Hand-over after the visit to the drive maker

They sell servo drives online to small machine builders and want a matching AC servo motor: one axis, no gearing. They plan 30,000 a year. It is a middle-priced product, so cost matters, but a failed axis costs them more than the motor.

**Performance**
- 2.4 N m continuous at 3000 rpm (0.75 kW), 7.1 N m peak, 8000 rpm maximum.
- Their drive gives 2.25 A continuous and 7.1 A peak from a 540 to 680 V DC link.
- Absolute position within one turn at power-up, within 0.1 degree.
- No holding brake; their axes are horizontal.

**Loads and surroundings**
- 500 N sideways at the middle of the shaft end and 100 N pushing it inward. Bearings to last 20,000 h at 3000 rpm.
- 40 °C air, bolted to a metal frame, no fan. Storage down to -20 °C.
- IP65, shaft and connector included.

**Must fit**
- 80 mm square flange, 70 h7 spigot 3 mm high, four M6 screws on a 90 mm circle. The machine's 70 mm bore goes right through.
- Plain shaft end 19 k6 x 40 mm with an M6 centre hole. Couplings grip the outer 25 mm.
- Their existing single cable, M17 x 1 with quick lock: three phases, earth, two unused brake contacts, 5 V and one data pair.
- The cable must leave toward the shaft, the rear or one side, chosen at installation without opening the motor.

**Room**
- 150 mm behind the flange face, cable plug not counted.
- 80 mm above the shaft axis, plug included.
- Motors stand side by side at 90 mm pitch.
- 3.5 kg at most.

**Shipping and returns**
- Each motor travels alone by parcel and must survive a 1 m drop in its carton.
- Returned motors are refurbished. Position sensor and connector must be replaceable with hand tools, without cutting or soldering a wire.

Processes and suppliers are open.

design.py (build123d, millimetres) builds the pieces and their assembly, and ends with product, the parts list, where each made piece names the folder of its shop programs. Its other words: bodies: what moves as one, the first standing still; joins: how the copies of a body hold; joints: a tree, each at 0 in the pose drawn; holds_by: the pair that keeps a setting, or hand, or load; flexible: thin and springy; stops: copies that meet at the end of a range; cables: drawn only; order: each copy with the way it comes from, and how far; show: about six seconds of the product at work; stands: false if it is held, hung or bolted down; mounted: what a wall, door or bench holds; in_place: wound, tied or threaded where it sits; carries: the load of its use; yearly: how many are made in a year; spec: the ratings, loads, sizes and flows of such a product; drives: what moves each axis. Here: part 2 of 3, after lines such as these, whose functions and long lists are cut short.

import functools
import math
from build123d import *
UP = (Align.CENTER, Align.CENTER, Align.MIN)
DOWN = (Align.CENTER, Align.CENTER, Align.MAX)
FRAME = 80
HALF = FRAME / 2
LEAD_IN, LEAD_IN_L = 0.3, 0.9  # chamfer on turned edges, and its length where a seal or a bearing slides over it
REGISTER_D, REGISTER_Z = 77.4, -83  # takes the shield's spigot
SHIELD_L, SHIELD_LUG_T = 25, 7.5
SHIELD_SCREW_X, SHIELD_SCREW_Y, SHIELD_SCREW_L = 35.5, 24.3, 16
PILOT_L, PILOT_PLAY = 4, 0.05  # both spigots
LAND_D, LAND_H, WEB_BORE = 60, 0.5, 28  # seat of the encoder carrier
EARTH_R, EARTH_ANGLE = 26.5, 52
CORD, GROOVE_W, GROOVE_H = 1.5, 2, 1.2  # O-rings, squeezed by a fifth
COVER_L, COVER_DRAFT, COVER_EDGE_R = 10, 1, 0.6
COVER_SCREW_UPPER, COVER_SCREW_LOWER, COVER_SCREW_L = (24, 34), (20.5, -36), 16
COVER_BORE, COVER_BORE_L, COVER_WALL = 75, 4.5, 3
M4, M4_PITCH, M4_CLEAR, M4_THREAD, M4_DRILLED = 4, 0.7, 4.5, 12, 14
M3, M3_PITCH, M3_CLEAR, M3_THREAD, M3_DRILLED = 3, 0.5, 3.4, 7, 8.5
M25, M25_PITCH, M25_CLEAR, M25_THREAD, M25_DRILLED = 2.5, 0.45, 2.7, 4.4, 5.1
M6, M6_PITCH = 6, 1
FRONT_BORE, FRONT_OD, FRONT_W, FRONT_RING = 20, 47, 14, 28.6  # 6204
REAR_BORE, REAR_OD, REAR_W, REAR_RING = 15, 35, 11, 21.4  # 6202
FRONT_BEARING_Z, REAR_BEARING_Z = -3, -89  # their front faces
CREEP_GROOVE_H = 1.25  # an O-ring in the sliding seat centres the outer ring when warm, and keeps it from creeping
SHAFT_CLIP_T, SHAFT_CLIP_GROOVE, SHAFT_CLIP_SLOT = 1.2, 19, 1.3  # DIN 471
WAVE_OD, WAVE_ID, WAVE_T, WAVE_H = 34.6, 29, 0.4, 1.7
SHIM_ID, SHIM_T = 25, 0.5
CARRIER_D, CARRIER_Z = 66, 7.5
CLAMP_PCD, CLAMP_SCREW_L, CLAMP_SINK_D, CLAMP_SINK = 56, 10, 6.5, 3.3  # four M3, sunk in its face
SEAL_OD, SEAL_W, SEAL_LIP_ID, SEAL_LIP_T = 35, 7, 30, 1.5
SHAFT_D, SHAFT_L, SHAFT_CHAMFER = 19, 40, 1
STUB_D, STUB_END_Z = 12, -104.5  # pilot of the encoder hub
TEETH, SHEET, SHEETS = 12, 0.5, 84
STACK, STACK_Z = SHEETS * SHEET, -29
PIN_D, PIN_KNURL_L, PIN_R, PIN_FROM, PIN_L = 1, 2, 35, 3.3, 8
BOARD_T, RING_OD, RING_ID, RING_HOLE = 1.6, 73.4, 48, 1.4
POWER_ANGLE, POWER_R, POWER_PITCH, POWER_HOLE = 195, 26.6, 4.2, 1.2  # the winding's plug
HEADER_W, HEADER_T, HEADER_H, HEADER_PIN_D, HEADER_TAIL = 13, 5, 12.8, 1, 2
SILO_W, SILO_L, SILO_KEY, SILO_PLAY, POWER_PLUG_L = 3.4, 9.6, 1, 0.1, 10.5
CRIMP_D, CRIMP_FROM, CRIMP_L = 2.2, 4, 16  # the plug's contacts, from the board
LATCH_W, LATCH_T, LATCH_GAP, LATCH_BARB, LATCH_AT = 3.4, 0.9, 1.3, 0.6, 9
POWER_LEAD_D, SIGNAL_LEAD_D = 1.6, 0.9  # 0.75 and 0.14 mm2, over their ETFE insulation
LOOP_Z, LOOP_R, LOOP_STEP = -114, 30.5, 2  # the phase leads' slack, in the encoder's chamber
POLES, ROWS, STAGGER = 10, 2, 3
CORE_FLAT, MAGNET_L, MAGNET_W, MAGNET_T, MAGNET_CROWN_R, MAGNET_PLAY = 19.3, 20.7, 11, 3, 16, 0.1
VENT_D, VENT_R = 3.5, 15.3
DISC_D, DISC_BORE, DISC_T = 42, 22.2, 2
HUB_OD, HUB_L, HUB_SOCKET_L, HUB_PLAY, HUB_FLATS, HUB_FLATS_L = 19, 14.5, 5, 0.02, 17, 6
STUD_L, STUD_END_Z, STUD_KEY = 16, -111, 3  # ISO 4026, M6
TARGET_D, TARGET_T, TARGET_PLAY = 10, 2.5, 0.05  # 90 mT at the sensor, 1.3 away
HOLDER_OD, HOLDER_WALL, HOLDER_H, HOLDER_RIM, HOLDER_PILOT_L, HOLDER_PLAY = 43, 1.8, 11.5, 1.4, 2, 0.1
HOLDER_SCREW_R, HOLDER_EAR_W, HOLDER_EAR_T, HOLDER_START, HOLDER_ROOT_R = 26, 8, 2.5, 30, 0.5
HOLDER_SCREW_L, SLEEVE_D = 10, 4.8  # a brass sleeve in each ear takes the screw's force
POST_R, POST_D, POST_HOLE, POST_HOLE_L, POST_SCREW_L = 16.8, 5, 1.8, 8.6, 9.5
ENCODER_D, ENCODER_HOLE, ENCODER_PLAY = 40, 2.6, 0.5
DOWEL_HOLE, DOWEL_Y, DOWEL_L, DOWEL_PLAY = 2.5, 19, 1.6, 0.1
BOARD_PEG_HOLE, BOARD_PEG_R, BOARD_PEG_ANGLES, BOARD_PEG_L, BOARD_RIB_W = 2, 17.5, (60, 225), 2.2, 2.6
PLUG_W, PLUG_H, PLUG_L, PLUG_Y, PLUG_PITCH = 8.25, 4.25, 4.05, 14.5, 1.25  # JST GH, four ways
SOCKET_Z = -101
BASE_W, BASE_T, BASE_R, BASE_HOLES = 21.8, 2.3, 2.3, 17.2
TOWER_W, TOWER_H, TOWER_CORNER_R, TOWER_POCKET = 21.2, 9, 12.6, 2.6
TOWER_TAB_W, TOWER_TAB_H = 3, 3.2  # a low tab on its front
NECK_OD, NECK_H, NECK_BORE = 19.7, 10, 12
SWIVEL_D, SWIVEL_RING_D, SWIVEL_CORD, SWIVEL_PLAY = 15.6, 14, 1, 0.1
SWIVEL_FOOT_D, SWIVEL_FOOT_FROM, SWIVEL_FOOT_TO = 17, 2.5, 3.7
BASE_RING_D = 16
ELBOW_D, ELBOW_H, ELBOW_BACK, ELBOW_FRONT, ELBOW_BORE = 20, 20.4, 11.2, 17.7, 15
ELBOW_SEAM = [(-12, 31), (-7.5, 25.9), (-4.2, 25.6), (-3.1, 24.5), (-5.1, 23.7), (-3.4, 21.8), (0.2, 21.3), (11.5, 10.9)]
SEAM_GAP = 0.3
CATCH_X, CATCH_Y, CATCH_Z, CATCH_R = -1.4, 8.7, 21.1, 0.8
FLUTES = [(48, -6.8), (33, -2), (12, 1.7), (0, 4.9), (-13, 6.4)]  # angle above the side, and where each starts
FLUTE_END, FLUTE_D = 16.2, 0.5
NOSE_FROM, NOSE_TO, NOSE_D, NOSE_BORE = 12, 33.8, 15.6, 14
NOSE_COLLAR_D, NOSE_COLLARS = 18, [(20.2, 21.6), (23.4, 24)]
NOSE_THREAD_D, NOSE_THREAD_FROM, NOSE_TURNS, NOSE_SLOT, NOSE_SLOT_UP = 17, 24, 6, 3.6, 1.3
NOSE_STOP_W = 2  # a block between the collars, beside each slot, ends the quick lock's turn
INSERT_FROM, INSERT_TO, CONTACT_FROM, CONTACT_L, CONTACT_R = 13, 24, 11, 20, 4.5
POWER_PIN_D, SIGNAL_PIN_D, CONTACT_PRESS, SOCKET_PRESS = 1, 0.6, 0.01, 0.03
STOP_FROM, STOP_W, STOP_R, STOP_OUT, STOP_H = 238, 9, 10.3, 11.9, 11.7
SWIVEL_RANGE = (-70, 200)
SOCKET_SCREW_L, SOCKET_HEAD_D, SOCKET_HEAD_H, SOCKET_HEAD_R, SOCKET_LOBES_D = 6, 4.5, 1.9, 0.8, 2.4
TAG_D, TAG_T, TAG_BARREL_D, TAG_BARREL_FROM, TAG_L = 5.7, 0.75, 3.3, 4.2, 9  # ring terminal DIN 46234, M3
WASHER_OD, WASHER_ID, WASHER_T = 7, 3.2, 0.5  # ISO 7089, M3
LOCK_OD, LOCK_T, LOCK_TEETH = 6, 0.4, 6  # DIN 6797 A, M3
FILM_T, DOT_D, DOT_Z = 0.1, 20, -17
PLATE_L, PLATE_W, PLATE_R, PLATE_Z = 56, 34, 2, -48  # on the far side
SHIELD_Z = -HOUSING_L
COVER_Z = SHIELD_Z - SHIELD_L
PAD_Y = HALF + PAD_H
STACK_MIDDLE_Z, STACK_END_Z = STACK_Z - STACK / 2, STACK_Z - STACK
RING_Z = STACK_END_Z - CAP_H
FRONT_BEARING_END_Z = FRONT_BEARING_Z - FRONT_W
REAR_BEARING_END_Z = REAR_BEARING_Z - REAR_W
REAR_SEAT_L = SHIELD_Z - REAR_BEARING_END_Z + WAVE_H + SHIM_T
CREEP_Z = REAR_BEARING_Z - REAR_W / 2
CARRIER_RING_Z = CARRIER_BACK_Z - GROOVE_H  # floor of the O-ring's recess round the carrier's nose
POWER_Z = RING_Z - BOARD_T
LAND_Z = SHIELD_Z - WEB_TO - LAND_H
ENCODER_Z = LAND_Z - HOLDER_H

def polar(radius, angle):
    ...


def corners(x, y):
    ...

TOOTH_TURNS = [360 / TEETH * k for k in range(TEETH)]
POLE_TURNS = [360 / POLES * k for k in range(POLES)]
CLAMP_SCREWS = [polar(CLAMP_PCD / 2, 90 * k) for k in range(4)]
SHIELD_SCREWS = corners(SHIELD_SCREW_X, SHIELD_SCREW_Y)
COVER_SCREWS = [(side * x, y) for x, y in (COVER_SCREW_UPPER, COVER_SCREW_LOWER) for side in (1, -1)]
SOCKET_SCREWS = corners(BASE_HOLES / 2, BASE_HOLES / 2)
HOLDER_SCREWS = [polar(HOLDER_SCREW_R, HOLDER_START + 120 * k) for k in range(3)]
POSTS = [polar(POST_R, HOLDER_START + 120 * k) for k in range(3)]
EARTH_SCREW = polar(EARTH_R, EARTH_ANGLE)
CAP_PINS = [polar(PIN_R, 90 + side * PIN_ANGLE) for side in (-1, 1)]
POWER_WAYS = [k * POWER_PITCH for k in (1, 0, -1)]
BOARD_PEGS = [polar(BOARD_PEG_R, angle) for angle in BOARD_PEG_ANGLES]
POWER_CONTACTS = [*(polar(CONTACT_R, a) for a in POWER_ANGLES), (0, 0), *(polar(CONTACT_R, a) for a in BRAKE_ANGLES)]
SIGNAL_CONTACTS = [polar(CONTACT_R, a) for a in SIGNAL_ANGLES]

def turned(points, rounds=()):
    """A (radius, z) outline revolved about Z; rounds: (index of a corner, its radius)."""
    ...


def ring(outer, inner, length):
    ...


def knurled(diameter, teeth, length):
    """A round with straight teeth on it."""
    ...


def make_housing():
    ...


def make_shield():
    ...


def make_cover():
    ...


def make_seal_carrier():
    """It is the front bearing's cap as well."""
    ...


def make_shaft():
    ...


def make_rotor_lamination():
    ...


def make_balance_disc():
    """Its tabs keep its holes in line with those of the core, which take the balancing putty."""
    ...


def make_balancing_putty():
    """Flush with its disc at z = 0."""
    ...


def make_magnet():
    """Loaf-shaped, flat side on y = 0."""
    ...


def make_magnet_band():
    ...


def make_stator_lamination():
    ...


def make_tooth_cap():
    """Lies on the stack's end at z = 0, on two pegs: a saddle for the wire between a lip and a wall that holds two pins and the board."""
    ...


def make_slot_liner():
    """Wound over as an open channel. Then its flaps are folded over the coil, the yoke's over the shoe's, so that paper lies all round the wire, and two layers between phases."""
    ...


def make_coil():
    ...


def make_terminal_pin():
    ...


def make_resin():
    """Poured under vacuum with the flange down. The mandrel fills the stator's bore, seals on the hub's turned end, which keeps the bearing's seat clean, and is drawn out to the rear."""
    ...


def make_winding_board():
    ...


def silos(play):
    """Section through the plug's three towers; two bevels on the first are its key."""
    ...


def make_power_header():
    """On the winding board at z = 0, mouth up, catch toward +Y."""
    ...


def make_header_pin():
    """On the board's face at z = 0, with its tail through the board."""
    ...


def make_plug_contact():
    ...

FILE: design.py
def make_power_plug():
    """In the header's coordinates. Its latch rocks on a web: pressing the tail lifts the hook."""
    side, top = HEADER_T / 2, HEADER_H + POWER_PLUG_L
    arm, web = side + LATCH_GAP, HEADER_H + POWER_PLUG_L / 2
    with BuildPart() as plug:
        with Locations((0, 0, HEADER_H)):
            Box(HEADER_W, HEADER_T, POWER_PLUG_L, align=UP)
        with BuildSketch(Plane.XY.offset(HEADER_H)):
            add(silos(0))
        extrude(amount=-SILO_L)
        with Locations(*[(x, 0) for x in POWER_WAYS]):
            Hole((CRIMP_D - CONTACT_PRESS) / 2)
        with BuildSketch(Plane.YZ):
            Polygon((side, web), (arm, web), (arm, LATCH_AT), (arm - LATCH_BARB, LATCH_AT), (arm - LATCH_BARB, LATCH_AT - 0.5), (arm + LATCH_T / 2, LATCH_AT - 2.5), (arm + LATCH_T, LATCH_AT - 2.5),
                    (arm + LATCH_T, top), (arm, top), (arm, web + LATCH_T), (side, web + LATCH_T), align=None)
        extrude(amount=LATCH_W / 2, both=True)
    return plug.part


# ---------------------------------------------------------------- encoder; +Z of these pieces points to the rear


def encoder_hub_outline():
    """Socket, thread and magnet pocket from the bearing's side on, as (radius, z)."""
    socket, pocket = STUB_D / 2, (TARGET_D + TARGET_PLAY) / 2
    return [(socket + LEAD_IN, 0), (socket, LEAD_IN), (socket, HUB_SOCKET_L), (M6 / 2, HUB_SOCKET_L),
            (M6 / 2, HUB_L - TARGET_T), (pocket, HUB_L - TARGET_T), (pocket, HUB_L - LEAD_IN), (pocket + LEAD_IN, HUB_L)]


def make_encoder_hub():
    """A cap nut on the shaft's stud: it clamps the rear bearing's inner ring, and holds the magnet on the axis."""
    r = HUB_OD / 2
    with BuildPart() as hub:
        add(turned([*encoder_hub_outline(), (r - LEAD_IN, HUB_L), (r, HUB_L - LEAD_IN), (r, LEAD_IN), (r - LEAD_IN, 0)]))
        with BuildSketch(Plane.XY.offset(HUB_L)):
            Circle(HUB_OD)
            RegularPolygon(HUB_FLATS / 2, 6, major_radius=False, mode=Mode.SUBTRACT)
        extrude(amount=-HUB_FLATS_L, mode=Mode.SUBTRACT)
    return hub.part


def make_encoder_magnet():
    with BuildPart() as magnet:
        Cylinder(TARGET_D / 2, TARGET_T, align=UP)
    return magnet.part


def make_ear_sleeve():
    with BuildPart() as sleeve:
        add(knurled(SLEEVE_D, 18, HOLDER_EAR_T))
        Hole(M3_CLEAR / 2)
    return sleeve.part


def peg(diameter, length):
    return turned([(0, 0), (diameter / 2, 0), (diameter / 2, length - 0.5), (diameter / 2 - LEAD_IN, length), (0, length)])


@functools.cache
def make_encoder_carrier():
    """A cup with a pilot and a peg for the shield, three ears, three posts, and a rim that guides the board onto two pegs."""
    outer, lean = HOLDER_OD / 2, HOLDER_H * math.tan(math.radians(1))
    spigot, rim, top = (WEB_BORE - HOLDER_PLAY) / 2, (ENCODER_D + ENCODER_PLAY) / 2, HOLDER_H + HOLDER_RIM
    bore = spigot - HOLDER_WALL + 0.3
    with BuildPart() as carrier:
        add(turned([(bore, -HOLDER_PILOT_L), (spigot - 0.3, -HOLDER_PILOT_L), (spigot, 0.5 - HOLDER_PILOT_L), (spigot, 0), (outer, 0), (outer - lean, top), (rim + 0.2, top), (rim, top - 0.4), (rim, HOLDER_H),
                    (outer - HOLDER_WALL, HOLDER_H), (outer - HOLDER_WALL - lean, HOLDER_WALL), (bore + 0.1, HOLDER_WALL)], [(10, 0.8)]))
        with BuildSketch():
            with PolarLocations(HOLDER_SCREW_R - HOLDER_EAR_W / 4, 3, HOLDER_START):
                RectangleRounded(1.5 * HOLDER_EAR_W, HOLDER_EAR_W, HOLDER_EAR_T)
            Circle(outer - 1, mode=Mode.SUBTRACT)
        extrude(amount=HOLDER_EAR_T)
        fillet(carrier.edges(Select.NEW).filter_by(lambda e: e.center().Z > 0.1), HOLDER_ROOT_R)
        with BuildSketch(Plane.XY.offset(1)):
            with PolarLocations(POST_R + POST_D / 2, 3, HOLDER_START):
                SlotOverall(2 * POST_D, POST_D)
            Circle(outer - 0.7, mode=Mode.INTERSECT)
        extrude(amount=HOLDER_H - 1, taper=0.7)
        fillet(carrier.edges(Select.NEW).filter_by(lambda e: e.center().Z < HOLDER_H - 0.1), HOLDER_ROOT_R)
        with BuildSketch(Plane.XY.offset(1)):
            with Locations(*[Rot(0, 0, angle) * Pos(BOARD_PEG_R + BOARD_RIB_W / 2, 0) for angle in BOARD_PEG_ANGLES]):
                SlotOverall(2 * BOARD_RIB_W, BOARD_RIB_W)
        extrude(amount=HOLDER_H - 1, taper=0.7)
        with Locations(*[(x, y, HOLDER_H) for x, y in BOARD_PEGS]):
            add(peg(BOARD_PEG_HOLE - DOWEL_PLAY, BOARD_PEG_L))
        with Locations(Pos(0, DOWEL_Y) * Rot(180, 0, 0)):
            add(peg(DOWEL_HOLE - DOWEL_PLAY, DOWEL_L))
        # holes for the board's screws, and cores from below
        with Locations(*[(x, y, HOLDER_H) for x, y in POSTS]):
            Cone(POST_HOLE / 2 - 0.06, POST_HOLE / 2 + 0.03, POST_HOLE_L, align=DOWN, mode=Mode.SUBTRACT)
        with PolarLocations(POST_R + 0.8, 3, HOLDER_START):
            Cone(POST_D / 4 + 0.1, POST_D / 4, HOLDER_H - POST_HOLE_L - 1.2, align=UP, mode=Mode.SUBTRACT)
        with Locations(*HOLDER_SCREWS):
            Hole(SLEEVE_D / 2)
    return carrier.part


def make_encoder_board():
    with BuildPart() as board:
        Cylinder(ENCODER_D / 2, BOARD_T, align=UP)
        with Locations(*POSTS):
            Hole(ENCODER_HOLE / 2)
        with Locations(*BOARD_PEGS):
            Hole(BOARD_PEG_HOLE / 2)
    return board.part


def make_encoder_socket():
    """On z = 0, mouth toward +Y."""
    with BuildPart() as socket:
        Box(PLUG_W, PLUG_L, PLUG_H, align=UP)
        with Locations((0, 0.5, 0.6)):
            Box(PLUG_W - 1.6, PLUG_L, PLUG_H - 1.2, align=UP, mode=Mode.SUBTRACT)
        with Locations((0, 0.5, PLUG_H)):
            Box(PLUG_W / 3, 1.5, 1, align=DOWN, mode=Mode.SUBTRACT)  # window for the latch
    return socket.part


def make_encoder_plug():
    """In the socket's coordinates."""
    with BuildPart() as plug:
        with Locations((0, 0.5 - PLUG_L / 2, 0.6)):
            Box(PLUG_W - 1.6, PLUG_L + 1.5, PLUG_H - 1.2, align=(Align.CENTER, Align.MIN, Align.MIN))
        with Locations((0, PLUG_L / 2 + 1, PLUG_H - 0.6)):
            Box(PLUG_W / 2, 1.6, 0.8, align=UP)  # thumb pad
        with BuildSketch(Plane.YZ):
            Polygon((-0.1, PLUG_H - 0.6), (1.2, PLUG_H - 0.6), (1.2, PLUG_H - 0.2), (0.9, PLUG_H - 0.2), align=None)  # latch
        extrude(amount=PLUG_W / 8, both=True)
    return plug.part


# ---------------------------------------------------------------- angled socket, bought as one unit

MOUTH = Pos(0, 0, ELBOW_H) * Rot(0, 90, 0) * Rot(0, 0, 90)  # Z along the barrel, Y up


def sector(inner, outer, start, bottom, top):
    with BuildPart() as part:
        with BuildSketch(Plane.XZ.rotated((0, 0, start))):
            Polygon((inner, bottom), (outer, bottom), (outer, top), (inner, top), align=None)
        revolve(axis=Axis.Z, revolution_arc=STOP_W)
    return part.part


def make_socket_base():
    with BuildPart() as base:
        with BuildSketch():
            RectangleRounded(BASE_W, BASE_W, BASE_R)
        extrude(amount=BASE_T)
        with BuildPart():
            with BuildSketch(Plane.XY.offset(BASE_T)):
                Rectangle(TOWER_W, TOWER_W)
            extrude(amount=TOWER_H - BASE_T, taper=1)
            with Locations((0, 0, BASE_T)):
                Cone(TOWER_CORNER_R + 1, TOWER_CORNER_R - 1.4, TOWER_H - BASE_T, align=UP, mode=Mode.INTERSECT)
            with BuildSketch(Plane.XY.offset(BASE_T)):
                with Locations(*corners(BASE_HOLES / 2 + TOWER_POCKET, BASE_HOLES / 2 + TOWER_POCKET)):
                    RectangleRounded(4 * TOWER_POCKET, 4 * TOWER_POCKET, TOWER_POCKET)
            extrude(amount=TOWER_H, mode=Mode.SUBTRACT)
        with Locations((0, 0, TOWER_H - 1.5)):
            Cylinder(NECK_OD / 2, NECK_H - TOWER_H + 1.5, align=UP)
        add(sector(STOP_R, STOP_OUT, STOP_FROM, BASE_T, STOP_H))
        with Locations((TOWER_W / 2, 0, BASE_T)):
            Box(1, TOWER_TAB_W, TOWER_TAB_H, align=UP)
        with Locations(*SOCKET_SCREWS):
            Hole(M25_CLEAR / 2)
        # bore of the swivel, and the groove for the seal underneath
        foot = SWIVEL_FOOT_D / 2 + SWIVEL_PLAY
        add(turned([(0, 0), (NECK_BORE / 2 + 0.5, 0), (NECK_BORE / 2 + 0.5, SWIVEL_FOOT_FROM - SWIVEL_PLAY), (foot, SWIVEL_FOOT_FROM - SWIVEL_PLAY), (foot, SWIVEL_FOOT_TO + SWIVEL_PLAY),
                    (SWIVEL_D / 2, SWIVEL_FOOT_TO + SWIVEL_PLAY), (SWIVEL_D / 2, NECK_H), (0, NECK_H)]), mode=Mode.SUBTRACT)
        add(ring(BASE_RING_D + 2 * GROOVE_W - 0.4, BASE_RING_D - 0.4, GROOVE_H), mode=Mode.SUBTRACT)
    return base.part


@functools.cache
def elbow():
    """Both shells of the elbow, before their seam parts them."""
    neck, spigot, root, foot = NECK_OD / 2, (SWIVEL_D - SWIVEL_PLAY) / 2, SWIVEL_RING_D / 2, SWIVEL_FOOT_D / 2
    groove = (SWIVEL_FOOT_TO + NECK_H) / 2
    with BuildPart() as shell:
        with Locations(MOUTH * Pos(0, 0, -ELBOW_BACK - 1)):
            Cylinder(ELBOW_D / 2, ELBOW_BACK + 1 + ELBOW_FRONT, align=UP)
        chamfer(shell.faces().sort_by(Axis.X)[-1].edges(), 0.4)
        with BuildPart(mode=Mode.SUBTRACT):  # the back is rounded about the swivel
            Box(ELBOW_D, 2 * ELBOW_D, 2 * ELBOW_D, align=(Align.MAX, Align.CENTER, Align.MIN))
            add(turned([(0, 0), (STOP_R - 0.2, 0), (STOP_R - 0.2, STOP_H + 0.2), (ELBOW_BACK, STOP_H + 2), (ELBOW_BACK, 2 * ELBOW_D), (0, 2 * ELBOW_D)]), mode=Mode.SUBTRACT)
        add(turned([(0, SWIVEL_FOOT_FROM), (foot, SWIVEL_FOOT_FROM), (foot, SWIVEL_FOOT_TO), (spigot, SWIVEL_FOOT_TO), (spigot, groove - 0.7), (root, groove - 0.7), (root, groove + 0.7), (spigot, groove + 0.7),
                    (spigot, NECK_H), (neck - 0.4, NECK_H), (neck, NECK_H + 0.5), (neck, ELBOW_H), (0, ELBOW_H)]))
        # two lugs meet the base's post at the ends of the swivel
        for start in (STOP_FROM + STOP_W - SWIVEL_RANGE[0], STOP_FROM - STOP_W - SWIVEL_RANGE[1]):
            add(sector(neck - 1, STOP_OUT - 0.8, start, NECK_H + 0.3, STOP_H + 0.8))
        for angle, start in FLUTES:
            for side in (angle, 180 - angle):
                with Locations(MOUTH * Pos(*polar(ELBOW_D / 2, side), start)):
                    Cylinder(FLUTE_D / 2, FLUTE_END - start, align=UP, mode=Mode.SUBTRACT)
        # way for the leads
        Cylinder(NECK_BORE / 2, ELBOW_H, align=UP, mode=Mode.SUBTRACT)
        with Locations(MOUTH * Pos(0, 0, -NECK_BORE / 2 - 1)):
            Cylinder(ELBOW_BORE / 2, 2 * ELBOW_D, align=UP, mode=Mode.SUBTRACT)
    return shell.part


def below_seam(lift):
    with BuildPart() as region:
        with BuildSketch(Plane.XZ):
            Polygon(*[(x + lift, z + lift) for x, z in ELBOW_SEAM], (ELBOW_SEAM[-1][0] + lift, 0), (ELBOW_SEAM[0][0], 0), align=None)
        extrude(amount=ELBOW_D, both=True)
    return region.part


def make_socket_elbow():
    with BuildPart() as lower:
        add(elbow())
        add(below_seam(0), mode=Mode.INTERSECT)
        with Locations((CATCH_X, CATCH_Y, CATCH_Z), (CATCH_X, -CATCH_Y, CATCH_Z)):
            Sphere(CATCH_R)  # two beads lock the shells
    return lower.part


def make_socket_barrel():
    with BuildPart() as upper:
        add(elbow())
        add(below_seam(0), mode=Mode.SUBTRACT)
        with BuildPart(mode=Mode.SUBTRACT):  # the seam shows as a narrow groove
            add(below_seam(SEAM_GAP))
            with Locations(MOUTH):
                Cylinder(ELBOW_D / 2 - 0.6, 2 * ELBOW_D, mode=Mode.SUBTRACT)
        with Locations((CATCH_X, CATCH_Y, CATCH_Z), (CATCH_X, -CATCH_Y, CATCH_Z)):
            Sphere(CATCH_R, mode=Mode.SUBTRACT)
    return upper.part


def make_socket_nose():
    """Along Z. Thread M17 x 1, broken by two slots for the plug's quick lock."""
    r, crest, collar = NOSE_D / 2, NOSE_THREAD_D / 2, NOSE_COLLAR_D / 2
    points = [(NOSE_BORE / 2, NOSE_FROM), ((ELBOW_BORE + SOCKET_PRESS) / 2, NOSE_FROM), ((ELBOW_BORE + SOCKET_PRESS) / 2, ELBOW_FRONT), (collar, ELBOW_FRONT), (r + 0.2, ELBOW_FRONT + 0.8)]
    for start, end in NOSE_COLLARS:
        points += [(r + 0.2, start - 0.2), (collar, start), (collar, end - 0.2), (r + 0.2, end)]
    for turn in range(NOSE_TURNS):
        z = NOSE_THREAD_FROM + turn
        points += [(crest, z + 0.45), (crest, z + 0.55), (r + 0.1, z + 1)]
    points += [(r, NOSE_TO - 0.3), (r - 0.3, NOSE_TO), (NOSE_BORE / 2 + 0.2, NOSE_TO), (NOSE_BORE / 2, NOSE_TO - 0.3)]
    with BuildPart() as nose:
        add(turned(points))
        with BuildSketch(Plane.XY.offset(NOSE_COLLARS[0][1] - 0.3)):
            with Locations(*[(side * r, NOSE_SLOT_UP - side * (NOSE_SLOT + NOSE_STOP_W - 0.2) / 2) for side in (1, -1)]):
                Rectangle(r, NOSE_STOP_W)
            Circle(collar - 0.1, mode=Mode.INTERSECT)
            Circle(r, mode=Mode.SUBTRACT)
        extrude(amount=NOSE_COLLARS[1][0] - NOSE_COLLARS[0][1] + 0.4)
        with BuildSketch(Plane.XY.offset(NOSE_COLLARS[0][0] - 0.5)):
            with Locations((0, NOSE_SLOT_UP)):
                Rectangle(2 * ELBOW_D, NOSE_SLOT)
            Circle(r + 0.05, mode=Mode.SUBTRACT)
        extrude(amount=NOSE_TO, mode=Mode.SUBTRACT)
    return nose.part


def make_socket_insert():
    """Along Z."""
    with BuildPart() as insert:
        with BuildSketch(Plane.XY.offset(INSERT_FROM)):
            Circle((NOSE_BORE + SOCKET_PRESS) / 2)
            with Locations(*POWER_CONTACTS):
                Circle((POWER_PIN_D - CONTACT_PRESS) / 2, mode=Mode.SUBTRACT)
            with Locations(*SIGNAL_CONTACTS):
                Circle((SIGNAL_PIN_D - CONTACT_PRESS) / 2, mode=Mode.SUBTRACT)
        extrude(amount=INSERT_TO - INSERT_FROM)
        with Locations((0, NOSE_BORE / 2 - 0.7, INSERT_TO)):
            Box(1.4, 1.2, NOSE_TO - INSERT_TO - 2, align=UP)  # key
    return insert.part


def make_contact(d):
    """A pin with its crimp barrel behind the insert."""
    barrel = INSERT_FROM - CONTACT_FROM
    return turned([(0, 0), (d * 0.9, 0), (d * 0.9, barrel), (d / 2, barrel), (d / 2, CONTACT_L - d / 2), (d / 4, CONTACT_L), (0, CONTACT_L)])


# ---------------------------------------------------------------- labels and standard parts


def make_red_dot():
    with BuildPart() as dot:
        Cylinder(DOT_D / 2, FILM_T, align=UP)
    return dot.part


def make_rating_plate():
    with BuildPart() as plate:
        with BuildSketch():
            RectangleRounded(PLATE_L, PLATE_W, PLATE_R)
        extrude(amount=FILM_T)
    return plate.part


def make_screw(size, length, head_d, head_h, key):
    """Head on z = 0 with a six-sided socket, shank toward -z."""
    with BuildPart() as screw:
        add(turned([(0, head_h), (head_d / 2, head_h), (head_d / 2, 0), (size / 2, 0), (size / 2, 0.12 * size - length), (0.38 * size, -length), (0, -length)], [(1, 0.08 * head_d)]))
        with BuildSketch(Plane.XY.offset(head_h)):
            RegularPolygon(key / 2, 6, major_radius=False)
        extrude(amount=-0.55 * head_h, mode=Mode.SUBTRACT)
    return screw.part


def make_cap_screw(size, length):
    """ISO 4762"""
    head_d, key = {3: (5.5, 2.5), 4: (7, 3)}[size]
    return make_screw(size, length, head_d, size, key)


def make_socket_screw():
    """ISO 14580, with its six-lobed socket."""
    r, shank = SOCKET_HEAD_D / 2, M25 / 2
    with BuildPart() as screw:
        add(turned([(0, SOCKET_HEAD_H), (r, SOCKET_HEAD_H), (r, 0), (shank, 0), (shank, LEAD_IN - SOCKET_SCREW_L), (shank - LEAD_IN, -SOCKET_SCREW_L), (0, -SOCKET_SCREW_L)], [(1, SOCKET_HEAD_R)]))
        with BuildSketch(Plane.XY.offset(SOCKET_HEAD_H)):
            Circle(SOCKET_LOBES_D / 2)
            with PolarLocations(0.55 * SOCKET_LOBES_D, 6):
                Circle(0.19 * SOCKET_LOBES_D, mode=Mode.SUBTRACT)
        extrude(amount=-0.5 * SOCKET_HEAD_H, mode=Mode.SUBTRACT)
    return screw.part


def make_board_screw():
    """Pan-head screw for plastics, 2.2 x 9.5"""
    return make_screw(2.2, POST_SCREW_L, 4.2, 1.8, 1.5)


def make_hub_stud():
    """Socket end on z = 0, toward -z."""
    r = M6 / 2
    with BuildPart() as stud:
        add(turned([(0, 0), (r, 0), (r, 0.1 * M6 - STUD_L), (0.8 * r, -STUD_L), (0, -STUD_L)]))
        with BuildSketch():
            RegularPolygon(STUD_KEY / 2, 6, major_radius=False)
        extrude(amount=-3.5, mode=Mode.SUBTRACT)
    return stud.part


def make_o_ring(bore, cord):
    with BuildPart() as o_ring:
        Torus((bore + cord) / 2, cord / 2)
    return o_ring.part


def make_inner_ring(bore, shoulder, width):
    with BuildPart() as inner:
        add(ring(shoulder, bore, width))
        with Locations((0, 0, width / 2)):
            Torus(shoulder / 2 + width / 6, width / 4, mode=Mode.SUBTRACT)  # raceway
    return inner.part


def make_outer_ring(outside, shoulder, width):
    r, inner, seal = outside / 2, shoulder / 2 + 0.05, outside / 2 - 3.5
    with BuildPart() as outer:
        add(turned([(inner, 0.3), (seal, 0.3), (seal, 0), (r - 0.3, 0), (r, 0.3), (r, width - 0.3), (r - 0.3, width), (seal, width), (seal, width - 0.3), (inner, width - 0.3)]))
        with Locations((0, 0, width / 2)):
            Torus(shoulder / 2 + width / 6, width / 4 - 0.02)
    return outer.part


def make_shaft_seal():
    """Dry side on z = 0; lip and spring face the wet side, toward +z."""
    r, h, w = SHAFT_D / 2, (SEAL_OD - SHAFT_D) / 2, SEAL_W
    case = [(0.93, 0), (1, 0.1), (1, 0.9), (0.93, 1), (0.76, 1), (0.72, 0.95), (0.72, 0.28)]
    lip = [(0.3, 0.28), (0.25, 0.42), (0.3, 0.56), (0.3, 0.76), (0.36, 0.8), (0.36, 0.88), (0.3, 0.95), (0.23, 0.95), (0, 0.72), (0.205, 0.28), (0.22, 0)]
    with BuildPart() as seal:
        add(turned([(r + a * h, b * w) for a, b in case] + [(r + a * w, b * w) for a, b in lip]))
        with Locations((0, 0, 0.66 * w)):
            Torus(r + 0.34 * w, 0.07 * w)  # garter spring
    return seal.part


def make_wave_washer():
    """Three waves, at its working height; 3.8 high when free."""
    wave, turns = (WAVE_H - WAVE_T) / 2, range(0, 360, 10)
    rims = [Edge.make_spline([(*polar(d / 2, a), wave + wave * math.cos(math.radians(3 * a))) for a in turns], periodic=True) for d in (WAVE_ID, WAVE_OD)]
    with BuildPart() as washer:
        extrude(Face.make_surface_from_curves(*rims), amount=WAVE_T, dir=(0, 0, 1))
    return washer.part


def make_shaft_circlip():
    inner, lug, width, hole, gap = SHAFT_CLIP_GROOVE / 2, 4, 2.6, 2, 3.6
    across = gap / 2 + lug / 2
    with BuildPart() as clip:
        with BuildSketch() as flat:
            with Locations((0, 0.2 * width)):
                Circle(inner + 0.8 * width)
            with Locations((-across, -0.6 * inner), (across, -0.6 * inner)):
                Rectangle(lug, inner + lug, align=(Align.CENTER, Align.MAX))
            Circle(inner + lug, mode=Mode.INTERSECT)
            Circle(inner, mode=Mode.SUBTRACT)
            Rectangle(gap, inner + 2 * lug, align=(Align.CENTER, Align.MAX), mode=Mode.SUBTRACT)
            fillet(flat.vertices(), 0.15 * width)
            down = math.sqrt((inner + lug - hole) ** 2 - across**2)
            with Locations((-across, -down), (across, -down)):
                Circle(hole / 2, mode=Mode.SUBTRACT)
        extrude(amount=SHAFT_CLIP_T)
    return clip.part


def make_earth_terminal():
    """Ring on z = 0, wire along +x."""
    with BuildPart() as terminal:
        with BuildSketch():
            Circle(TAG_D / 2)
            Rectangle(TAG_BARREL_FROM + 1, TAG_BARREL_D * 0.7, align=(Align.MIN, Align.CENTER))
            Circle(M3 / 2 + 0.1, mode=Mode.SUBTRACT)
        extrude(amount=TAG_T)
        with Locations(Pos(TAG_BARREL_FROM, 0, TAG_BARREL_D / 2 + 0.1) * Rot(0, 90, 0)):
            add(ring(TAG_BARREL_D, TAG_BARREL_D - 2 * TAG_T, TAG_L - TAG_BARREL_FROM))
    return terminal.part


def make_lock_washer():
    with BuildPart() as washer:
        add(ring(LOCK_OD, WASHER_ID, LOCK_T))
        with PolarLocations(LOCK_OD / 2, LOCK_TEETH):
            Box(1.4, 1.2, LOCK_T, align=UP, mode=Mode.SUBTRACT)
    return washer.part


# ---------------------------------------------------------------- assembly

MOTOR = Plane((0, 0, HALF), x_dir=(0, 1, 0), z_dir=(1, 0, 0)).location
SOCKET = Pos(SOCKET_Z, 0, HALF + PAD_Y)
OVER = Rot(0, 180, 0)  # end for end, with +Y still up


def at(z, x=0, y=0, turn=0):
    """A place in the motor, facing the shaft end."""
    return MOTOR * Rot(0, 0, turn) * Pos(x, y, z)


def back(z, x=0, y=0, turn=0):
    """A place in the motor, facing the rear."""
    return at(z, x, y, turn) * OVER


HEADER = back(POWER_Z, 0, POWER_R, POWER_ANGLE - 90)

if __name__ == "__main__":
    stator_sheet, rotor_sheet, magnet, disc = make_stator_lamination(), make_rotor_lamination(), make_magnet(), make_balance_disc()
    cap, liner, coil, pin = make_tooth_cap(), make_slot_liner(), make_coil(), make_terminal_pin()
    putty, washer = make_balancing_putty(), ring(WASHER_OD, WASHER_ID, WASHER_T)

    shield_screw, cover_screw = make_cap_screw(M4, SHIELD_SCREW_L), make_cap_screw(M4, COVER_SCREW_L)
    socket_screw, clamp_screw = make_socket_screw(), make_cap_screw(M3, CLAMP_SCREW_L)
    carrier_screw, board_screw, sleeve = make_cap_screw(M3, HOLDER_SCREW_L), make_board_screw(), make_ear_sleeve()
    power_pin, signal_pin = make_contact(POWER_PIN_D), make_contact(SIGNAL_PIN_D)
    header_pin, plug_contact = make_header_pin(), make_plug_contact()

    assembly = Compound(children=[
        at(0) * make_housing(),  # Housing-1
        at(SHIELD_Z) * make_shield(),  # Rear shield-1
        at(COVER_Z) * make_cover(),  # Encoder cover-1
        at(0) * make_seal_carrier(),  # Seal carrier-1
        at(0) * make_shaft(),  # Shaft-1
        *[at(STACK_Z - SHEET * (n + 1), turn=turn) * stator_sheet for turn in TOOTH_TURNS for n in range(SHEETS)],  # Stator lamination
        *[place * cap for turn in TOOTH_TURNS for place in (at(STACK_Z, turn=turn), back(STACK_END_Z, turn=turn))],  # Tooth cap
        *[face(STACK_MIDDLE_Z, turn=turn) * liner for turn in TOOTH_TURNS for face in (at, back)],  # Slot liner
        *[back(STACK_END_Z - PIN_FROM, x, y, turn) * pin for turn in TOOTH_TURNS for x, y in CAP_PINS],  # Terminal pin
        *[at(STACK_MIDDLE_Z, turn=turn) * coil for turn in TOOTH_TURNS],  # Coil
        at(0) * make_resin(),  # Winding resin-1
        back(RING_Z) * make_winding_board(),  # Winding board-1
        HEADER * make_power_header(),  # Power header-1
        *[HEADER * Pos(x, 0) * header_pin for x in POWER_WAYS],  # Header pin
        HEADER * make_power_plug(),  # Power plug-1
        *[HEADER * Pos(x, 0, CRIMP_FROM) * plug_contact for x in POWER_WAYS],  # Plug contact
        *[at(STACK_Z - SHEET * (n + 1)) * rotor_sheet for n in range(SHEETS // ROWS)],  # Rotor lamination
        *[back(STACK_Z - SHEET * n) * rotor_sheet for n in range(SHEETS // ROWS, SHEETS)],  # Rotor lamination
        *[face(z, 0, CORE_FLAT, turn + side * STAGGER / 2) * magnet for face, z, side in ((back, STACK_Z, 1), (at, STACK_END_Z, -1)) for turn in POLE_TURNS],  # Magnet
        at(STACK_END_Z) * make_magnet_band(),  # Magnet band-1
        *[place * disc for place in (at(STACK_Z), back(STACK_END_Z))],  # Balance disc
        *[place * putty for place in (at(STACK_Z + DISC_T, 0, VENT_R, STAGGER / 2), back(STACK_END_Z - DISC_T, 0, -VENT_R, -STAGGER / 2))],  # Balancing putty
        at(FRONT_BEARING_END_Z) * make_inner_ring(FRONT_BORE, FRONT_RING, FRONT_W),  # Front bearing inner ring-1
        at(FRONT_BEARING_END_Z) * make_outer_ring(FRONT_OD, FRONT_RING, FRONT_W),  # Front bearing outer ring-1
        at(REAR_BEARING_END_Z) * make_inner_ring(REAR_BORE, REAR_RING, REAR_W),  # Rear bearing inner ring-1
        at(REAR_BEARING_END_Z) * make_outer_ring(REAR_OD, REAR_RING, REAR_W),  # Rear bearing outer ring-1
        at(FRONT_BEARING_Z) * make_shaft_circlip(),  # Shaft circlip-1
        at(REAR_BEARING_END_Z - WAVE_H) * make_wave_washer(),  # Wave washer-1
        at(SHIELD_Z - REAR_SEAT_L) * ring(REAR_OD - 0.1, SHIM_ID, SHIM_T),  # Shim ring-1
        at(CARRIER_Z - SEAL_W) * make_shaft_seal(),  # Shaft seal-1
        at(CARRIER_RING_Z + GROOVE_H / 2) * make_o_ring(FRONT_OD, CORD),  # Front O-ring-1
        *[at(CARRIER_Z - CLAMP_SINK, x, y) * clamp_screw for x, y in CLAMP_SCREWS],  # Front screw
        at(CREEP_Z) * make_o_ring(REAR_OD + CREEP_GROOVE_H - CORD, CORD),  # Bearing O-ring-1
        at(SHIELD_Z + PILOT_L / 2) * make_o_ring(REGISTER_D - 2 * GROOVE_H, CORD),  # Shield O-ring-1
        at(COVER_Z - PILOT_L / 2) * make_o_ring(COVER_BORE - 2 * GROOVE_H, CORD),  # Cover O-ring-1
        *[back(SHIELD_Z - SHIELD_LUG_T, x, y) * shield_screw for x, y in SHIELD_SCREWS],  # Shield screw
        *[back(COVER_Z - COVER_L, x, y) * cover_screw for x, y in COVER_SCREWS],  # Cover screw
        back(REAR_BEARING_END_Z) * make_encoder_hub(),  # Encoder hub-1
        back(STUD_END_Z) * make_hub_stud(),  # Hub stud-1
        back(REAR_BEARING_END_Z - HUB_L + TARGET_T) * make_encoder_magnet(),  # Encoder magnet-1
        back(LAND_Z) * make_encoder_carrier(),  # Encoder carrier-1
        *[back(LAND_Z, x, y) * sleeve for x, y in HOLDER_SCREWS],  # Ear sleeve
        *[back(LAND_Z - HOLDER_EAR_T, x, y) * washer for x, y in HOLDER_SCREWS],  # Carrier washer
        *[back(LAND_Z - HOLDER_EAR_T - WASHER_T, x, y) * carrier_screw for x, y in HOLDER_SCREWS],  # Carrier screw
        back(ENCODER_Z) * make_encoder_board(),  # Encoder board-1
        *[back(ENCODER_Z - BOARD_T, x, y) * board_screw for x, y in POSTS],  # Board screw
        back(ENCODER_Z - BOARD_T, 0, PLUG_Y) * make_encoder_socket(),  # Encoder socket-1
        back(ENCODER_Z - BOARD_T, 0, PLUG_Y) * make_encoder_plug(),  # Encoder plug-1
        back(LAND_Z, *EARTH_SCREW) * Rot(0, 0, 90 - EARTH_ANGLE) * make_earth_terminal(),  # Earth terminal-1
        back(LAND_Z - TAG_T, *EARTH_SCREW) * make_lock_washer(),  # Earth washer-1
        back(LAND_Z - TAG_T - LOCK_T, *EARTH_SCREW) * make_cap_screw(M3, 6),  # Earth screw-1
        SOCKET * make_socket_base(),  # Socket base-1
        SOCKET * Pos(0, 0, GROOVE_H / 2) * make_o_ring(BASE_RING_D, CORD),  # Socket O-ring-1
        SOCKET * Pos(0, 0, (SWIVEL_FOOT_TO + NECK_H) / 2) * make_o_ring(SWIVEL_RING_D, SWIVEL_CORD),  # Swivel O-ring-1
        SOCKET * make_socket_elbow(),  # Socket elbow-1
        SOCKET * make_socket_barrel(),  # Socket barrel-1
        SOCKET * MOUTH * make_socket_nose(),  # Socket nose-1
        SOCKET * MOUTH * make_socket_insert(),  # Socket insert-1
        *[SOCKET * MOUTH * Pos(x, y, CONTACT_FROM) * power_pin for x, y in POWER_CONTACTS],  # Power pin
        *[SOCKET * MOUTH * Pos(x, y, CONTACT_FROM) * signal_pin for x, y in SIGNAL_CONTACTS],  # Signal pin
        *[SOCKET * Pos(x, y, BASE_T) * socket_screw for x, y in SOCKET_SCREWS],  # Socket screw
        Pos(DOT_Z, 0, FRAME) * make_red_dot(),  # Red dot-1
        Pos(PLATE_Z, HALF, HALF) * Rot(-90, 0, 0) * make_rating_plate(),  # Rating plate-1
    ])

# ---------------------------------------------------------------- product


def copies(name, count, first=1):
    return [f"{name}-{n}" for n in range(first, first + count)]


def point(z, x=0, y=0):
    """A point of the motor, in the product's frame."""
    return [z, x, HALF + y]


FRONT, REAR, ABOVE, BELOW = [1, 0, 0], [-1, 0, 0], [0, 0, 1], [0, 0, -1]
PAINT = "#555c5e paint"
SOCKET_UNIT = "angled swivel socket M17 x 1, quick lock, 4 power + 2 brake + 4 signal pins, 630 V 14 A, IP67"
HEADER_UNIT, PLUG_UNIT = "keyed board header, 3 ways, 4.2 pitch, 600 V 9 A, 130 C", "keyed latching crimp plug, 3 ways, 4.2 pitch, 600 V 9 A, 130 C"
HEADER_PINS, PLUG_CONTACTS = copies("Header pin", len(POWER_WAYS)), copies("Plug contact", len(POWER_WAYS))
STACKS = [copies("Stator lamination", SHEETS, 1 + SHEETS * k) for k in range(TEETH)]
CORE = copies("Rotor lamination", SHEETS)
MAGNETS = copies("Magnet", ROWS * POLES)
CONTACTS = copies("Power pin", len(POWER_CONTACTS)) + copies("Signal pin", len(SIGNAL_CONTACTS))
HEAD = ["Socket barrel-1", "Socket nose-1", "Socket insert-1", *CONTACTS]


def put(names, way, travel, **more):
    return {"put": [names] if isinstance(names, str) else names, "from": way, "travel": travel, **more}


def outward(turn):
    """From the axis out through the tooth or pole at that turn."""
    return [0, *polar(1, 90 + turn)]


def tooth_joins(k):
    stack, (front, rear), liners, pins, coil = STACKS[k], copies("Tooth cap", 2, 2 * k + 1), copies("Slot liner", 2, 2 * k + 1), copies("Terminal pin", 2, 2 * k + 1), f"Coil-{k + 1}"
    return [
        *([a, b, "glue"] for a, b in zip(stack, stack[1:])),  # the strip's bonding varnish is baked
        [front, stack[0], "glue"], [rear, stack[-1], "glue"], *([liner, coil, "glue"] for liner in liners),  # the resin bonds these
        [coil, front, "tie"], [coil, rear, "tie"], [coil, "Winding resin-1", "glue"],
        *([pin, other, how] for pin in pins for other, how in ((rear, "press"), (coil, "solder"), ("Winding board-1", "solder"))),
        [stack[0], "Housing-1", "glue"],  # the housing is shrunk on over retaining compound, and grips every sheet of the closed ring
    ]


def tooth_steps(k):
    turn, stack = TOOTH_TURNS[k], STACKS[k]
    steps = [{"put": stack[:1]}, *(put(sheet, REAR, 3) for sheet in stack[1:]),
             put(f"Tooth cap-{2 * k + 1}", FRONT, 10), put(f"Tooth cap-{2 * k + 2}", REAR, 10), put(copies("Terminal pin", 2, 2 * k + 1), REAR, 10),
             put(f"Slot liner-{2 * k + 1}", outward(turn - 90), 10), put(f"Slot liner-{2 * k + 2}", outward(turn + 90), 10),
             {"put": [f"Coil-{k + 1}"], "in_place": "wound"}]
    return [{"group": f"tooth {k + 1}", "steps": steps}, put(f"@tooth {k + 1}", REAR, 70)]


def lead(contact, d, colour, neck, *onward):
    """From a socket pin, down through the swivel at neck (along, across), and on through the motor."""
    across, up = contact
    start = [SOCKET_Z + CONTACT_FROM, across, HALF + PAD_Y + ELBOW_H + up]
    down = [SOCKET_Z + neck[0], neck[1], HALF + PAD_Y + NECK_H - 1]
    return {"d": d, "finish": colour, "through": [["elbow", start, REAR], ["elbow", down, BELOW], *(["frame", place, way] for place, way in onward)]}


def phase_lead(k, colour):
    """Down through the window, round the encoder's chamber, and forward into the plug: the loop lets the plug come out 20."""
    def round_chamber(angle):
        dx, dy = polar(1, angle + 90)
        return point(LOOP_Z, *polar(LOOP_R + (k - 1) * LOOP_STEP, angle)), [0, dx, dy]

    along, across = (1 - k) * LOOP_STEP, -3.2
    into_plug = [(list((HEADER * Pos(POWER_WAYS[k], 0, z)).position), FRONT) for z in (HEADER_H + POWER_PLUG_L + 1, CRIMP_FROM + CRIMP_L)]
    return lead(POWER_CONTACTS[k], POWER_LEAD_D, colour, (along, across), (point(SOCKET_Z + along, across, HALF - 3), BELOW), round_chamber(125), round_chamber(165), *into_plug)


def encoder_lead(k, colour):
    across, plug_z = (1.5 - k) * PLUG_PITCH, ENCODER_Z - BOARD_T - PLUG_H / 2
    return lead(SIGNAL_CONTACTS[k], SIGNAL_LEAD_D, colour, (-3, across), (point(SOCKET_Z - 3, across, HALF - 4), BELOW), (point(LAND_Z - 6, across, HOLDER_SCREW_R + 2), REAR),
                (point(plug_z, across, HOLDER_OD / 2), BELOW), (point(plug_z, across, PLUG_Y + PLUG_L / 2 + 2), BELOW))


def earth_lead():
    dx, dy = polar(1, 90 + EARTH_ANGLE)
    barrel = point(LAND_Z - TAG_BARREL_D / 2 - 0.1, EARTH_SCREW[0] + TAG_L * dx, EARTH_SCREW[1] + TAG_L * dy)
    return lead(POWER_CONTACTS[3], POWER_LEAD_D, "#9db82a plastic", (0, 3), (point(SOCKET_Z, 3, HALF + 2), BELOW), (barrel, [0, -dx, -dy]))


product = {
    "name": "AC servo motor, 80 mm flange, 2.4 N m",
    "yearly": 30000,
    "pieces": {
        "Housing": {"folder": "housing", "material": "aluminium A380", "finish": PAINT},
        "Rear shield": {"folder": "rear_shield", "material": "aluminium A380", "finish": PAINT},
        "Encoder cover": {"folder": "encoder_cover", "material": "aluminium A380", "finish": PAINT},
        "Seal carrier": {"folder": "seal_carrier", "material": "aluminium 6061-T6", "finish": "bright aluminium"},
        "Shaft": {"folder": "shaft", "material": "steel C45", "finish": "bright steel"},
        "Stator lamination": {"folder": "stator_lamination", "material": "electrical steel M400-50A", "finish": "steel"},
        "Tooth cap": {"folder": "tooth_cap", "material": "PPS-GF40", "finish": "black plastic"},
        "Slot liner": {"bought": "creased aramid slot insulation 0.2 x 30, class 180, 9 kV, cut to 47", "material": "aramid paper", "finish": "#efe6cf plastic", "grams": 0.28},
        "Terminal pin": {"bought": "solder pin 1 x 8 with knurled shank, tinned", "material": "brass", "finish": "tin", "grams": 0.05},
        "Coil": {"bought": "enamelled copper winding wire 0.56, grade 2, class 180; 76 turns, 9.1 m, 0.63 ohm", "material": "copper", "finish": "copper", "grams": 20.7},
        "Winding resin": {"bought": "mineral-filled epoxy resin for vacuum potting, class 155", "material": "epoxy", "finish": "#3a2f28 plastic", "grams": 95},
        "Winding board": {"folder": "winding_board", "material": "FR4", "finish": "green"},
        "Power header": {"bought": HEADER_UNIT, "material": "polyamide PA46", "finish": "#e8e0c8 plastic", "grams": 0.7},
        "Header pin": {"bought": HEADER_UNIT, "material": "brass", "finish": "tin", "grams": 0.08},
        "Power plug": {"bought": PLUG_UNIT, "material": "polyamide PA46", "finish": "white plastic", "grams": 1},
        "Plug contact": {"bought": PLUG_UNIT, "material": "brass", "finish": "tin", "grams": 0.3},
        "Rotor lamination": {"folder": "rotor_lamination", "material": "electrical steel M400-50A", "finish": "steel"},
        "Magnet": {"bought": "sintered NdFeB loaf magnet 20.7 x 11 x 3, N42UH, 180 C", "material": "neodymium", "finish": "nickel", "grams": 4.6},
        "Magnet band": {"bought": "glass-fibre banding tape 0.2, resin-impregnated", "material": "glass fibre", "finish": "clear", "grams": 2.2},
        "Balance disc": {"folder": "balance_disc", "material": "aluminium 5052-H32", "finish": "aluminium"},
        "Balancing putty": {"bought": "two-part epoxy balancing putty, 2 g/cm3, 155 C", "material": "epoxy", "finish": "blue plastic", "grams": 0.06},
        # both bearings are motor grade: C3 clearance, non-contact seals, polyurea grease for 150 C
        "Front bearing inner ring": {"bought": "BEARING 6204"},
        "Front bearing outer ring": {"bought": "BEARING 6204"},
        "Rear bearing inner ring": {"bought": "BEARING 6202"},
        "Rear bearing outer ring": {"bought": "BEARING 6202"},
        "Shaft circlip": {"bought": "shaft circlip DIN 471 20 x 1.2, groove 19 x 1.3", "material": "spring steel", "finish": "blackened spring steel", "grams": 1.3},
        "Wave washer": {"bought": "wave spring washer for bearing 6202, 34.6 x 29 x 0.4, 60 N", "material": "spring steel", "finish": "bright steel", "grams": 0.9, "flexible": True},
        "Shim ring": {"bought": "shim ring 25 x 35 x 0.5, steel, DIN 988", "material": "steel", "finish": "bright steel", "grams": 1.8},
        "Shaft seal": {"bought": "rotary shaft seal 19 x 35 x 7, type A, FKM, stainless spring", "material": "rubber FKM", "finish": "#4a3428 rubber", "grams": 10},
        "Front O-ring": {"bought": "ORING 47x1.5", "material": "rubber FKM"},
        "Front screw": {"bought": f"ISO4762 M3x{CLAMP_SCREW_L}", "finish": "zinc steel"},
        "Bearing O-ring": {"bought": "ORING 35x1.5", "material": "rubber FKM"},  # greased with the seat: it drags with about 25 N, less than the wave washer's 60
        "Shield O-ring": {"bought": "ORING 73x1.5", "material": "rubber FKM"},  # these two are stretched 2 to 3% on their grooves
        "Cover O-ring": {"bought": "ORING 71x1.5", "material": "rubber FKM"},
        "Shield screw": {"bought": f"ISO4762 M4x{SHIELD_SCREW_L}", "finish": PAINT},
        "Cover screw": {"bought": f"ISO4762 M4x{COVER_SCREW_L}", "finish": PAINT},
        "Encoder hub": {"folder": "encoder_hub", "material": "stainless steel 303", "finish": "stainless steel"},
        "Hub stud": {"bought": f"ISO4026 M6x{STUD_L}", "material": "stainless steel 304", "finish": "stainless steel"},
        "Encoder magnet": {"bought": "NdFeB disc magnet 10 x 2.5, N35SH, magnetised across", "material": "neodymium", "finish": "nickel", "grams": 1.5},
        "Encoder carrier": {"folder": "encoder_carrier", "material": "PBT-GF30", "finish": "black plastic"},
        "Ear sleeve": {"bought": "knurled compression limiter for M3, 3.4 x 4.8 x 2.5", "material": "brass", "finish": "brass", "grams": 0.2},
        "Carrier washer": {"bought": "ISO7089 M3"},
        "Carrier screw": {"bought": f"ISO4762 M3x{HOLDER_SCREW_L}"},
        "Encoder board": {"folder": "encoder_board", "material": "FR4", "finish": "green"},
        "Board screw": {"bought": f"TAPPING 2.2x{POST_SCREW_L}"},
        "Encoder socket": {"bought": "board socket JST GH SM04B, 4 ways, 50 V 1 A, 105 C", "material": "polyamide PA9T", "finish": "#e8e0c8 plastic", "grams": 0.2},
        "Encoder plug": {"bought": "latching crimp plug JST GH, 4 ways, 50 V 1 A, 105 C", "material": "PBT", "finish": "white plastic", "grams": 0.2},
        "Earth terminal": {"bought": "bare crimp ring terminal DIN 46234 M3, 0.5-1 mm2", "material": "copper, tinned", "finish": "tin", "grams": 0.4},
        "Earth washer": {"bought": "toothed lock washer DIN 6797 A 3.2", "material": "spring steel", "finish": "zinc steel", "grams": 0.05},
        "Earth screw": {"bought": "ISO4762 M3x6"},
        "Socket base": {"bought": SOCKET_UNIT, "material": "zinc", "finish": PAINT, "grams": 12},
        "Socket O-ring": {"bought": f"ORING {BASE_RING_D}x1.5", "material": "rubber FKM"},
        "Swivel O-ring": {"bought": SOCKET_UNIT, "material": "rubber FKM", "finish": "black rubber", "grams": 0.1},
        "Socket elbow": {"bought": SOCKET_UNIT, "material": "zinc", "finish": PAINT, "grams": 17},
        "Socket barrel": {"bought": SOCKET_UNIT, "material": "zinc", "finish": PAINT, "grams": 15.5},
        "Socket nose": {"bought": SOCKET_UNIT, "material": "brass", "finish": "nickel", "grams": 8.7},
        "Socket insert": {"bought": SOCKET_UNIT, "material": "PA6", "finish": "#a5282c plastic", "grams": 2.2},
        "Power pin": {"bought": SOCKET_UNIT, "material": "brass", "finish": "gold", "grams": 0.16},
        "Signal pin": {"bought": SOCKET_UNIT, "material": "brass", "finish": "gold", "grams": 0.06},
        "Socket screw": {"bought": "cheese-head screw ISO 14580 M2.5 x 6", "material": "steel", "finish": PAINT, "grams": 0.4,
                         "threads": [{"male": True, "d": M25, "pitch": M25_PITCH, "from": [0, 0, 0], "to": [0, 0, -SOCKET_SCREW_L]}]},
        "Red dot": {"folder": "red_dot", "material": "PET", "finish": "#ea1c0c plastic"},
        "Rating plate": {"folder": "rating_plate", "material": "PET", "finish": "#c9ccce plastic"},
    },
    "bodies": {
        "frame": ["Housing-1"],
        "rotor": ["Shaft-1", *CORE, *MAGNETS, "Magnet band-1", *copies("Balance disc", 2), *copies("Balancing putty", 2),
                  "Front bearing inner ring-1", "Rear bearing inner ring-1", "Shaft circlip-1", "Encoder hub-1", "Hub stud-1", "Encoder magnet-1"],
        "elbow": ["Socket elbow-1", "Swivel O-ring-1", *HEAD],
    },
    "joins": [
        *(join for k in range(TEETH) for join in tooth_joins(k)),
        *([a, b, "glue"] for a, b in zip(CORE, CORE[1:])),  # bonding varnish
        [CORE[0], "Shaft-1", "press"], [CORE[-1], "Shaft-1", "press"],  # every sheet between these two is pressed on the knurl as well
        ["Balance disc-1", CORE[0], "glue"], ["Balance disc-2", CORE[-1], "glue"],
        *([f"Balancing putty-{n}", f"Balance disc-{n}", "glue"] for n in (1, 2)),
        *([magnet, CORE[n // POLES * SHEETS // ROWS + SHEETS // ROWS // 2], "magnet"] for n, magnet in enumerate(MAGNETS)),
        *([magnet, f"Balance disc-{n // POLES + 1}", "glue"] for n, magnet in enumerate(MAGNETS)),
        *(["Magnet band-1", magnet, "tie"] for magnet in MAGNETS),
        ["Front bearing inner ring-1", "Shaft-1", "press"], ["Rear bearing inner ring-1", "Shaft-1", "press"],
        ["Front bearing outer ring-1", "Housing-1", "press"], ["Shaft circlip-1", "Shaft-1", "snap"], ["Shaft seal-1", "Seal carrier-1", "press"],
        *([pin, other, how] for pin in HEADER_PINS for other, how in (("Power header-1", "press"), ("Winding board-1", "solder"))),
        *([contact, "Power plug-1", "press"] for contact in PLUG_CONTACTS), ["Power plug-1", "Power header-1", "snap"],
        ["Winding resin-1", "Housing-1", "glue"], ["Winding resin-1", "Winding board-1", "glue"], ["Encoder magnet-1", "Encoder hub-1", "glue"],
        *([sleeve, "Encoder carrier-1", "press"] for sleeve in copies("Ear sleeve", 3)),
        # thread locker that a hand tool undoes: the shaft reverses, and the machine shakes
        ["Hub stud-1", "Shaft-1", "glue"], ["Hub stud-1", "Encoder hub-1", "glue"],  # tightened to 4 N m; the hardest start asks 0.06
        *([screw, "Housing-1", "glue"] for screw in copies("Shield screw", 4) + copies("Front screw", 4)),
        *([screw, "Rear shield-1", "glue"] for screw in copies("Cover screw", 4) + copies("Socket screw", 4) + copies("Carrier screw", 3)),
        ["Socket barrel-1", "Socket elbow-1", "snap"], ["Socket nose-1", "Socket barrel-1", "press"], ["Socket insert-1", "Socket nose-1", "press"],
        *([contact, "Socket insert-1", "press"] for contact in CONTACTS),
        ["Encoder socket-1", "Encoder board-1", "solder"], ["Encoder plug-1", "Encoder socket-1", "snap"],
        ["Red dot-1", "Housing-1", "glue"], ["Rating plate-1", "Housing-1", "glue"],
    ],
    "joints": [
        {"name": "shaft", "type": "hinge", "on": "frame", "moves": "rotor", "at": point(0), "axis": FRONT},
        {"name": "swivel", "type": "hinge", "on": "frame", "moves": "elbow", "at": point(SOCKET_Z, 0, PAD_Y), "axis": ABOVE, "range": list(SWIVEL_RANGE), "holds_by": ["Swivel O-ring-1", "Socket base-1"]},
    ],
    "stops": [{"joint": "swivel", "at": end, "between": ["Socket elbow-1", "Socket base-1"]} for end in SWIVEL_RANGE],
    # 304 turns a phase, with the magnets at 110 C, give 2.49 N m at 2.25 A and 7.3 N m at 7.1 A; 8000 rpm at most
    "drives": [{"joint": "shaft", "by": ["Coil-1", "Magnet-1"], "rated": 2.4, "peak": 7.1, "speed": 48000, "brake": False}],
